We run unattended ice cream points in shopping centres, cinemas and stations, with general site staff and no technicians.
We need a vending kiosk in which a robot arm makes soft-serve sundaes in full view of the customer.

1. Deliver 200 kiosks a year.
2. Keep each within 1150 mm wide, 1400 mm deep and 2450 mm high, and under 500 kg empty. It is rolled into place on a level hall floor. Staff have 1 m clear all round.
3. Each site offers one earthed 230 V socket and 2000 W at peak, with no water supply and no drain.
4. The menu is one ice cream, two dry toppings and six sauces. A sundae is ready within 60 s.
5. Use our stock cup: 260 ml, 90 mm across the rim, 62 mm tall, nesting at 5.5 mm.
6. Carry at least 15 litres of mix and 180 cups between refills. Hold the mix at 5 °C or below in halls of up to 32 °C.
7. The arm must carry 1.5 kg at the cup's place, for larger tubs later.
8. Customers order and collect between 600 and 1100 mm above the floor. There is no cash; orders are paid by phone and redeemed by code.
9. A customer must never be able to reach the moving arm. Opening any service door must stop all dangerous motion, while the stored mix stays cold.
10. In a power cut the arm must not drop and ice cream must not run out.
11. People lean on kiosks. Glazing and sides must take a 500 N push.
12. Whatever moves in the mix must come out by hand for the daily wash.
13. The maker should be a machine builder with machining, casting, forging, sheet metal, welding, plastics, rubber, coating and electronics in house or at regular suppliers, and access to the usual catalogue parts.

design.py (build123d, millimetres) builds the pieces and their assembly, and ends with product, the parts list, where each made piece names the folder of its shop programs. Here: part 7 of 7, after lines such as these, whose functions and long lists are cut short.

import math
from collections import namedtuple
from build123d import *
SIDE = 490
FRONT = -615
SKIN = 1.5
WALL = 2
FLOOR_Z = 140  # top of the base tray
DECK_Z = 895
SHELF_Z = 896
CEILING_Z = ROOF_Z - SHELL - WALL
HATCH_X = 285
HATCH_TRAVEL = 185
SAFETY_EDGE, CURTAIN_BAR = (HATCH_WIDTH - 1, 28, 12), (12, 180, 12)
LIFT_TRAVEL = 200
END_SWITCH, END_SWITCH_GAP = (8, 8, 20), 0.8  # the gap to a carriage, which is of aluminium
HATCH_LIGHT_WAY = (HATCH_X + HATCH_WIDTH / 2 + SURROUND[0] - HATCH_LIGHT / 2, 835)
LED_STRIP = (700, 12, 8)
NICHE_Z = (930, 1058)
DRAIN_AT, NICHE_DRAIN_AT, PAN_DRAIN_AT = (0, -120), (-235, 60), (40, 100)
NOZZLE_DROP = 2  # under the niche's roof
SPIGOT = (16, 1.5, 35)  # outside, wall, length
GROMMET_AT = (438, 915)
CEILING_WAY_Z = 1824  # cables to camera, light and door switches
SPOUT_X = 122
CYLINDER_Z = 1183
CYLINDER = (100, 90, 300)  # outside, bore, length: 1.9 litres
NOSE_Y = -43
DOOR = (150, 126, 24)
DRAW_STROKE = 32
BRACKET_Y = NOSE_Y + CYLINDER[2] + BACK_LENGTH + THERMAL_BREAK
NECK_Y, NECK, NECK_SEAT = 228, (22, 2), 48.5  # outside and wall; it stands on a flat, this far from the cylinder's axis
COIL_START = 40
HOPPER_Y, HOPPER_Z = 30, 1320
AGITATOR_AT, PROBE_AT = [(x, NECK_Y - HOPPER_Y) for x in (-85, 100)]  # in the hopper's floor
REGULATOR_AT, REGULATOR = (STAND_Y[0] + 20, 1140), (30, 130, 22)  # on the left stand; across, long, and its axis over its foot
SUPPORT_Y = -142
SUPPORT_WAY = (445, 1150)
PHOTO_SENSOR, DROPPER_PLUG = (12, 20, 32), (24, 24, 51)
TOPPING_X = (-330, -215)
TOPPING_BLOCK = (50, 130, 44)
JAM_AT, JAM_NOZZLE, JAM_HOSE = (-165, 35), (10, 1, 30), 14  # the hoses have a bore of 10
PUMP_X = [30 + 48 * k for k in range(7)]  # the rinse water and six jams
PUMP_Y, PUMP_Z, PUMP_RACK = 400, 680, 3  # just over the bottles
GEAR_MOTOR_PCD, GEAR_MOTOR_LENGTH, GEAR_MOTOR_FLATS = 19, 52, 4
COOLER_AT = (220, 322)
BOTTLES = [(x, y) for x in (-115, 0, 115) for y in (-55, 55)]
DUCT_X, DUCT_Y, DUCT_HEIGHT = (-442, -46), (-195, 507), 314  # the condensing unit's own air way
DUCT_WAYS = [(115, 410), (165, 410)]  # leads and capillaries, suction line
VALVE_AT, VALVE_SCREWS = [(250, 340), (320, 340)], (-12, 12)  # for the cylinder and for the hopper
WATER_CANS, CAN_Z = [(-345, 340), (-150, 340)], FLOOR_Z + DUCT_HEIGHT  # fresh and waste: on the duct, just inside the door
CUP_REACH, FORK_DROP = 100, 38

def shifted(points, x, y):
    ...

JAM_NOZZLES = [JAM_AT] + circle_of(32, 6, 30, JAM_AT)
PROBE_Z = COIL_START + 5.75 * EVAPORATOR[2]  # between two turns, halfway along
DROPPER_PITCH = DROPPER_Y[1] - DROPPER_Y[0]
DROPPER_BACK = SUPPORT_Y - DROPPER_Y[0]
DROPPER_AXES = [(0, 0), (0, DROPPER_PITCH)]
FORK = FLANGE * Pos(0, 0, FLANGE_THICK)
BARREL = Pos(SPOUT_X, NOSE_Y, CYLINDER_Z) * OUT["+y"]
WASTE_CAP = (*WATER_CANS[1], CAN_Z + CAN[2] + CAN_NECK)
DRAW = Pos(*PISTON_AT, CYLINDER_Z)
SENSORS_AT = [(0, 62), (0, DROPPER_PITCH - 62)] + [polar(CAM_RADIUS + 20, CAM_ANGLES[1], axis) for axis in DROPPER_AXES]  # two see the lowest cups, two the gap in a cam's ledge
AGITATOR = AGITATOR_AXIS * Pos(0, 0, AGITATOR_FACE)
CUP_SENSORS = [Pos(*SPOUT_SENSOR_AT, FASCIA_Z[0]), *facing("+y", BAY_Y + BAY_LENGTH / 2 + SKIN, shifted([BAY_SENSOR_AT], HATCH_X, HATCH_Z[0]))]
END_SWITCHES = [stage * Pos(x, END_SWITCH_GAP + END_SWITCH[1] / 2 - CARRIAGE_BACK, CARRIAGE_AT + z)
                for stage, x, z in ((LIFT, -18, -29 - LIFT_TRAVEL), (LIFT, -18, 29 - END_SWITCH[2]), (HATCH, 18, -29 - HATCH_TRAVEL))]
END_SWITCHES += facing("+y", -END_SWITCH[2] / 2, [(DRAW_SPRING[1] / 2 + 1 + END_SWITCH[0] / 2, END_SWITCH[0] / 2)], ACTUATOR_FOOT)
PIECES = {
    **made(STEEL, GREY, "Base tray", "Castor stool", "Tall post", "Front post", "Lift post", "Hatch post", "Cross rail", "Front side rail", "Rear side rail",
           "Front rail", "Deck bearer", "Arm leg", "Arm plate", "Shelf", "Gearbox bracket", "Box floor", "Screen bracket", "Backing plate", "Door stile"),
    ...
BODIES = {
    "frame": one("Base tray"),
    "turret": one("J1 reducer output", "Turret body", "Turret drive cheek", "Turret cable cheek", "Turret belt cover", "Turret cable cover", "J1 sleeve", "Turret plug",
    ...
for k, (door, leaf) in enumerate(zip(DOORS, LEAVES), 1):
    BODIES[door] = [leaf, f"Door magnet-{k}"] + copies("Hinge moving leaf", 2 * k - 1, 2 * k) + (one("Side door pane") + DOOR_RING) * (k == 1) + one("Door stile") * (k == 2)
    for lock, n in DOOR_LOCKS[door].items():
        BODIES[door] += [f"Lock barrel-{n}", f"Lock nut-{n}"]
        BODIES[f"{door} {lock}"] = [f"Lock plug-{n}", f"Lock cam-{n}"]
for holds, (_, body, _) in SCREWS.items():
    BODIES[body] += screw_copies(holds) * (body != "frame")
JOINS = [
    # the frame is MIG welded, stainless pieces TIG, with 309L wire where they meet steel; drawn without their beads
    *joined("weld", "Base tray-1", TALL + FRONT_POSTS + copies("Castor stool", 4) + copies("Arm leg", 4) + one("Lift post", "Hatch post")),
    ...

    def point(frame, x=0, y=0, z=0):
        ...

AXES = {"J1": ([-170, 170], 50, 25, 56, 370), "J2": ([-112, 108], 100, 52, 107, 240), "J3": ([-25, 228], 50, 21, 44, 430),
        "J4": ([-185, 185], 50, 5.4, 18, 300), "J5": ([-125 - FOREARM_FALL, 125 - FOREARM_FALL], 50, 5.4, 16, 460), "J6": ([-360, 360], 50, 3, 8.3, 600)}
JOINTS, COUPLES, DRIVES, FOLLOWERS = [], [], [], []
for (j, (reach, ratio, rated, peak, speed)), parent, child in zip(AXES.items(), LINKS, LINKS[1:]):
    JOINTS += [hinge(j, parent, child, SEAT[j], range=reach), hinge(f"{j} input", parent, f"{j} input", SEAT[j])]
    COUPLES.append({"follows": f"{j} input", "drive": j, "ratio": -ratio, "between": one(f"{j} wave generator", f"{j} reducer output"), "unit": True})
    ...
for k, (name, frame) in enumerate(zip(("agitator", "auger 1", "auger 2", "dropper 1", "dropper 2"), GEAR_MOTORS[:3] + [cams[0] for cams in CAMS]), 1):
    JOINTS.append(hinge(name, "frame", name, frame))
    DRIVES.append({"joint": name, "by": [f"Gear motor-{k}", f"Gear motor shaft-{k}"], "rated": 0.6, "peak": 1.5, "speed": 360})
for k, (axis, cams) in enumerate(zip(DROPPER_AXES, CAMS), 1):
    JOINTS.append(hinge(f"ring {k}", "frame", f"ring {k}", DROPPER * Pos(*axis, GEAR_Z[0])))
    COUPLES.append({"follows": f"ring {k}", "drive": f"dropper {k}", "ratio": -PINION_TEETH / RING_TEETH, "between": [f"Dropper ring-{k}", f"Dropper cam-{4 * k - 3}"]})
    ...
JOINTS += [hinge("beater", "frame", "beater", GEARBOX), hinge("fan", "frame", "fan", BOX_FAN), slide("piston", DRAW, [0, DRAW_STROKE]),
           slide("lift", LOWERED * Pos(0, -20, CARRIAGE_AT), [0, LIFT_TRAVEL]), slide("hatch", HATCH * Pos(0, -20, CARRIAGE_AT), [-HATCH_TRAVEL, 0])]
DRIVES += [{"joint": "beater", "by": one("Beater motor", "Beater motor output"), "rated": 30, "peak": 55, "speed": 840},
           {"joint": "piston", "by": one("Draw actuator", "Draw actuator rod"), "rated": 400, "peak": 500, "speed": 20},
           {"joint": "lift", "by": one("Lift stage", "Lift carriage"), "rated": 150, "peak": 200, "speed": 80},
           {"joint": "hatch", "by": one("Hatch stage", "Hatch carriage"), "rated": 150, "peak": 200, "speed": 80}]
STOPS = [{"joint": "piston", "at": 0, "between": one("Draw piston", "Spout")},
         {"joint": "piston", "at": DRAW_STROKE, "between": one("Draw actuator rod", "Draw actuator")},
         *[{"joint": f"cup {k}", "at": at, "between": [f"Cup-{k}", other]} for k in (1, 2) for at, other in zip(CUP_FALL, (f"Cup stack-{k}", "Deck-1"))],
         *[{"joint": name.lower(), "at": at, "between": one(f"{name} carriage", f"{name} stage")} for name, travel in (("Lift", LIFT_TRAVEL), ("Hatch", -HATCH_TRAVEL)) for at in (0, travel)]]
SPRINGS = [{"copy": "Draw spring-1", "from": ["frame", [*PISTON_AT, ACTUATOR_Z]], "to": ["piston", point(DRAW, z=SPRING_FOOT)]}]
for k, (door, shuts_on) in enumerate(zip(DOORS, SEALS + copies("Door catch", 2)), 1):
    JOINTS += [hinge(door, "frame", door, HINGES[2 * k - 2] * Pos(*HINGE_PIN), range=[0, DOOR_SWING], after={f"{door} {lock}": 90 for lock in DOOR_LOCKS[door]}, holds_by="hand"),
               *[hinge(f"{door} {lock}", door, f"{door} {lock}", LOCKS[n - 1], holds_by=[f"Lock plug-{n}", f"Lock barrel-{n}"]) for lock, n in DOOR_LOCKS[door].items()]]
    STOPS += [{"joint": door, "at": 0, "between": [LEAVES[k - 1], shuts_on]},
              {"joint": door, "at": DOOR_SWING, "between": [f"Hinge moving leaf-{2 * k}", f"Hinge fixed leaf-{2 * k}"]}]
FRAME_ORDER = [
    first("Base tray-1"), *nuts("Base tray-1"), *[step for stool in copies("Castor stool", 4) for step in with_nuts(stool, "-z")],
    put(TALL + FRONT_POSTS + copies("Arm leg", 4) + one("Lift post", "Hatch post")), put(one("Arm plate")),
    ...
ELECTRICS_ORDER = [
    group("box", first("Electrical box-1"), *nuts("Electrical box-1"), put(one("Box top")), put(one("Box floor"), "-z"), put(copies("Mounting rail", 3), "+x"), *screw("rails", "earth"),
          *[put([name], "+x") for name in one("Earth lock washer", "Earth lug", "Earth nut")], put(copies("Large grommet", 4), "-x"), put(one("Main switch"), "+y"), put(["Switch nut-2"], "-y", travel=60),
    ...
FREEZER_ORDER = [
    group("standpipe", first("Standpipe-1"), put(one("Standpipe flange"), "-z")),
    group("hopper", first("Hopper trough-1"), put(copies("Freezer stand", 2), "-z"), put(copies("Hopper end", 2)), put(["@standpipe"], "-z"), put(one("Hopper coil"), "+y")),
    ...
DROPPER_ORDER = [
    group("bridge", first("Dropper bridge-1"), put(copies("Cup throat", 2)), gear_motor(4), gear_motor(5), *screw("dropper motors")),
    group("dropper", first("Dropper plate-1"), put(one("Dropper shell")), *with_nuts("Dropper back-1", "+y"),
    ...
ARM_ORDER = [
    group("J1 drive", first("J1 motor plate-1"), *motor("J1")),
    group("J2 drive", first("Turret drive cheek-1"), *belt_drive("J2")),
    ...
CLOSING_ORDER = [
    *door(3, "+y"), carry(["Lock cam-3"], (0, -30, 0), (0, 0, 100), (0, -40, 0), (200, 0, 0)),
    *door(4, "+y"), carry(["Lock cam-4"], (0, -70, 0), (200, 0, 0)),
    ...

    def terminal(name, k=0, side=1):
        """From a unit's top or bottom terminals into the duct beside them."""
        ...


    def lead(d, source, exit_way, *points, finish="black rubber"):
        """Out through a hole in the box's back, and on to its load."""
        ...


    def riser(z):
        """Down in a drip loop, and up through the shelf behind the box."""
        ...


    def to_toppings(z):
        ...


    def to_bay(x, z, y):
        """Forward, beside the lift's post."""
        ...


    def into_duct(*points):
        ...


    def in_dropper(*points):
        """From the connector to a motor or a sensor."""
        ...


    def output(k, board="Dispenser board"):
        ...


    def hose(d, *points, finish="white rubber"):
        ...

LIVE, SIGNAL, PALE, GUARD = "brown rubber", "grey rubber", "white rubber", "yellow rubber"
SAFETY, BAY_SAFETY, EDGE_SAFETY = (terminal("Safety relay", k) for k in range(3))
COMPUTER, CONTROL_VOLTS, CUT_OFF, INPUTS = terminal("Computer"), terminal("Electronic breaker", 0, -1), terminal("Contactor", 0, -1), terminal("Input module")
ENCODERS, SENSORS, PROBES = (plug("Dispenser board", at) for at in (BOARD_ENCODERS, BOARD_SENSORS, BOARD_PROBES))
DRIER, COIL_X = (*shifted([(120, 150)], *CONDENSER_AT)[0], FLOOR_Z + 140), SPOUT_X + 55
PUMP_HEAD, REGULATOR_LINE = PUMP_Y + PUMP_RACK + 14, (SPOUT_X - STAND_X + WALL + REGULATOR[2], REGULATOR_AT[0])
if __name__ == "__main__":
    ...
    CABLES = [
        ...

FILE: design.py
        lead(4, EDGE_SAFETY, 0, (270, -300, 847), *[(HATCH_X + 105, y, 847) for y in (-340, -597)], (HATCH_X + SAFETY_EDGE[0] / 2, -597, 847)),
        lead(7, terminal("Inverter"), 1, *riser(1280), (380, BRACKET_Y + 82, 1280), *[(-48, BRACKET_Y + 82, z) for z in (1280, CYLINDER_Z + 45)]),
        *[lead(3, INPUTS, 0, *to_bay(x + side * 16, z + 10, y), (x + side * 4, y, z + 10), finish=SIGNAL) for (x, y, z), side in zip(map(point, END_SWITCHES), (-1, -1, 1))],
        lead(3, INPUTS, 0, *to_bay(*point(CUP_SENSORS[1])[::2], point(CUP_SENSORS[1], z=PHOTO_SENSOR[2])[1]), finish=SIGNAL),
        *[lead(3, INPUTS, 1, *riser(1345), (380, -10, 1345), (190, -10, 1345), (190, y, 1345), (x, y, z + 14), (x, y, z), finish=SIGNAL)
          for x, y, z in (point(CUP_SENSORS[0], z=PHOTO_SENSOR[2]), point(END_SWITCHES[3], y=-END_SWITCH[1] / 2, z=END_SWITCH[2] / 2))],
        lead(7, terminal("Contactor", 1), 1, *into_duct((-100, 300, 410), (-275, 330, 410), (-275, 330, FLOOR_Z + 214))),
        *[lead(4, source, 3, *into_duct((-100, 200, 425), (-64, y, 425), (-64, y, z + 56))) for source, (y, z) in zip((terminal("Inverter", 0, -1), output(16)), VALVE_AT)],
        *[lead(4, output(k), 3, (270, 200, 740), *[(x, PUMP_Y - 75, z) for z in (740, PUMP_Z)], (x, PUMP_Y + PUMP_RACK - 50, PUMP_Z)) for k, x in enumerate(PUMP_X)],
        *[lead(4, source, 3, *to_toppings(1083), (x, 260, 1083), (x, TOPPING_BLOCK[1] + 3 + GEAR_MOTOR_LENGTH, 1083)) for k, x in enumerate(TOPPING_X) for source in (output(7 + k), ENCODERS)],
        # one cable of 14 cores serves both droppers, and fans out to four plugs in the box
        *[lead(6.5, source, 1, *riser(GROMMET_AT[1]), (GROMMET_AT[0], 40, GROMMET_AT[1]), (GROMMET_AT[0], -72, GROMMET_AT[1]), (458, -110, 985),
               (SUPPORT_WAY[0], -110, SUPPORT_WAY[1]), (SUPPORT_WAY[0], SUPPORT_Y - 14, SUPPORT_WAY[1])) for source in (output(9), output(10), ENCODERS, SENSORS)],
        *[in_dropper((77, DROPPER_BACK - 14, 20), (77, DROPPER_BACK - 7, 20), (77, DROPPER_BACK - 7, 116), (77, y + 45, 116), (57, y + 45, 116)) for _, y in DROPPER_AXES],
        *[in_dropper((62, DROPPER_BACK - 38, 12), (62, DROPPER_PITCH / 2, 12), (x, DROPPER_PITCH / 2, 12), (x, y + math.copysign(10, DROPPER_PITCH / 2 - y), 12)) for x, y in SENSORS_AT],
        *[lead(4, source, 1, *riser(1070), (380, NECK_Y, 1070), (25, NECK_Y, 1070), point(AGITATOR, y=12, z=-GEAR_MOTOR_LENGTH - 30), point(AGITATOR, y=8, z=-GEAR_MOTOR_LENGTH)) for source in (output(11), ENCODERS)],
        *[lead(4, source, 1, *riser(1250), (380, NECK_Y, 1250), *[(SPOUT_X + PROBE_AT[0], NECK_Y, z) for z in (1250, HOPPER_Z + SKIN - 30)]) for source in (SENSORS, PROBES)],
        lead(3, PROBES, 1, *riser(1060), (380, NOSE_Y + PROBE_Z, 1060), *[(SPOUT_X, NOSE_Y + PROBE_Z, z) for z in (1060, CYLINDER_Z - CYLINDER[0] / 2 - 6)]),
        lead(4, SENSORS, 3, to_toppings(0)[0], *[(WASTE_CAP[0], WASTE_CAP[1] + 14, z) for z in (825, WASTE_CAP[2] + 3)]),
        lead(4, CONTROL_VOLTS, 3, (30, 40, 770), (30, 40, 200), (-25, 140, 200), (-25, 260, 200), (COOLER_AT[0] - 215, 260, 200)),
        lead(4, output(12), 1, *riser(CEILING_WAY_Z), (390, 60, CEILING_WAY_Z), (390, -70, CEILING_WAY_Z), (390, -480, CEILING_Z - 4), (LED_STRIP[0] / 2, -480, CEILING_Z - 4), finish=PALE),
        lead(4, output(13), 0, (235, -300, 770), (235, -300, 200), (235, -590, 200), (235, -590, FLOOR_Z + LED_STRIP[2])),
        lead(3, output(13), 0, (270, -300, 835), *[(HATCH_X + 110, y, 835) for y in (-340, -580)], *[(HATCH_LIGHT_WAY[0], y, HATCH_LIGHT_WAY[1]) for y in (-595, FRONT)]),
        # jam and rinse water to the pumps, and on to the nozzles; the three drains
        hose(9, *[(*WATER_CANS[0], z) for z in (CAN_Z + 10, 740)], (-300, 440, 740), *[(-20, 440, z) for z in (740, PUMP_Z - 55)], *[(PUMP_X[0], PUMP_HEAD, PUMP_Z - z) for z in (55, 20)]),
        *[hose(JAM_HOSE, *[(*source, z) for z in (FLOOR_Z + 100, PUMP_Z - 95)], *[(x, PUMP_HEAD, PUMP_Z - z) for z in (70, 20)]) for source, x in zip(shifted(BOTTLES, *COOLER_AT), PUMP_X[1:])],
        *[hose(JAM_HOSE, *[(x, PUMP_HEAD, z) for z in (PUMP_Z + 20, 760 + 15 * k)], (-60, PUMP_HEAD, 760 + 15 * k), *[(-295 + 15 * k, 340, z) for z in (760 + 15 * k, 950)],
               (at[0] + 25, 175, 1052), (at[0] + 25, 140, 1118), (*at, 1118), (*at, NICHE_Z[1] - NOZZLE_DROP + JAM_NOZZLE[2])) for k, (x, at) in enumerate(zip(PUMP_X, JAM_NOZZLES))],
        *[hose(20, (*at, top - SPIGOT[2]), (*at, 796), *[(WASTE_CAP[0], WASTE_CAP[1] - 11, z) for z in (782, WASTE_CAP[2] + 3)], finish="grey rubber")
          for at, top in ((DRAIN_AT, DECK_Z), (NICHE_DRAIN_AT, SHELF_Z + SKIN), (PAN_DRAIN_AT, SHELF_Z + SKIN))],
        # liquid lines to the valves; a capillary from each to its coil; both coils' outlets and the regulator, over the drip pan; the lagged suction line
        *[hose(6, DRIER, (*DRIER[:2], z), (DRIER[0], y + 8, z), (DUCT_X[1] - WALL - 26, y + 8, z), finish="copper") for y, z in VALVE_AT],
        *[hose(3, (DUCT_X[1] - WALL - 26, y - 8, z), (-95, y - 8, z), *into_duct()[::-1], (400, 250, 700), *end, finish="copper") for (y, z), end in zip(VALVE_AT, (
            [(400, 250, 1280), (400, NOSE_Y + COIL_START, 1280), *[(COIL_X, NOSE_Y + COIL_START, z) for z in (1280, CYLINDER_Z)]],
            [(400, 250, HOPPER_Z - 5), (400, -2, HOPPER_Z - 5), *[(SPOUT_X + 60, y, HOPPER_Z - 5) for y in (-2, 40)]]))],
        hose(10, *[(COIL_X, 195, z) for z in (CYLINDER_Z, 1110)], finish="copper"),
        hose(10, *[(SPOUT_X - 60, y, HOPPER_Z - 5) for y in (40, -5)], (SPOUT_X - 60, -5, 1278), *[(*REGULATOR_LINE, z) for z in (1260, REGULATOR_AT[1] + REGULATOR[1] / 2)], finish="copper"),
        hose(10, *[(*REGULATOR_LINE, z) for z in (REGULATOR_AT[1] - REGULATOR[1] / 2, 1035)], (COIL_X + 70, 195, 1035), finish="copper"),
        hose(22, (COIL_X, 195, 1110), (COIL_X, 195, 1035), (364, 195, 1035), (364, 340, 680), (220, DUCT_WAYS[1][0], 600), (60, *DUCT_WAYS[1]), (-200, *DUCT_WAYS[1]), (-275, 250, 327), finish="black foam"),
    ]

    # ============================================================ one sundae
    def pose(angles, seconds, **others):
        return {"move": {**dict(zip(AXES, angles)), **others}, "seconds": seconds}

    SHOW = [
        pose((-1.5, -20, 63, 0, -43, 0), 0.6, agitator=120),  # under the dropper
        {"move": {"dropper 1": 360, "agitator": 240}, "seconds": 0.5},
        pose((-1.5, 1, 20, 0, -21, 0), 0.3),
        pose((-4, -6, 29, -63, -7, 28.5), 0.3),
        pose((4.5, -14, 57, -87.5, 5.5, 52), 0.3, agitator=360),  # under the spout
        pose((4.5, -12.5, 50, -83.5, 2, 46), 0.7, beater=360, piston=DRAW_STROKE),  # the beater turns only here
        pose((-5.5, -10, 37, -94.5, 12, 36), 0.3, piston=0),
        pose((7, 17, -20, -83, 8.5, 6), 0.3),
        pose((45.5, 9.5, -5, -45.5, -0.5, 9.5), 0.4),  # under the jam nozzles
        pose((73, 16, -18.5, 0, 2.5, 0), 0.3),  # under a topping
        {"move": {"auger 2": -360, "lift": LIFT_TRAVEL}, "seconds": 0.5},
        pose((45.5, 9.5, -5, -45.5, -0.5, 9.5), 0.3),
        pose((7, 17, -20, -83, 8.5, 6), 0.3),
        pose((-5.5, -10, 37, -94.5, 12, 36), 0.3),  # over the drip grille
        pose((-4, -6, 29, -63, -7, 28.5), 0.3),
        pose((-13, -12, 37.5, 0, -25.5, 0), 0.4),
        pose((-13, -27.5, 43, 0, -15.5, 0), 0.3),  # sets the cup on the lift
        pose((-13, -19, 19.5, 0, -0.5, 0), 0.3),  # draws the fork away
        pose((-13, 2.5, 13.5, 0, -16, 0), 0.2),
        pose((0, 0, 0, 0, 0, 0), 0.3),
        {"move": {"lift": 0}, "seconds": 0.5},
        {"move": {"hatch": -HATCH_TRAVEL}, "seconds": 0.5},
    ]

    product = {
        "name": "Robotic soft-serve kiosk",
        "yearly": 200,
        "pieces": PIECES,
        "bodies": BODIES,
        "joins": JOINS,
        "joints": JOINTS,
        "stops": STOPS,
        "couples": COUPLES,
        "followers": FOLLOWERS,
        "springs": SPRINGS,
        "drives": DRIVES,
        "tools": [{"on": "Cup fork-1", "at": point(FORK, 0, -FORK_DROP, CUP_REACH), "payload_kg": 1.5}],
        "cables": CABLES,
        "order": FRAME_ORDER + ELECTRICS_ORDER + FREEZER_ORDER + DROPPER_ORDER + ARM_ORDER + CLOSING_ORDER,
        "show": SHOW,
        "spec": {"size": [2 * SIDE, 1230, 2204], "grams": 420000, "volts": 230, "watts": 2000,
                 # the mix falls by its own head through the feed tube's metering hole; the beater's flights press the frozen mix out of the cylinder
                 "flows": [{"of": "ice cream mix", "bar": bar, "in": inlet, "out": point(DRAW, z=-DOOR[1] / 2 - 14), "open": {"piston": DRAW_STROKE}, "shut": {"piston": 0}, "bore": bore}
                           for bar, inlet, bore in ((0.04, [SPOUT_X - 8.5, NECK_Y, HOPPER_Z + SKIN + 10], 4), (0.5, point(BARREL, z=126), 10))]},
    }
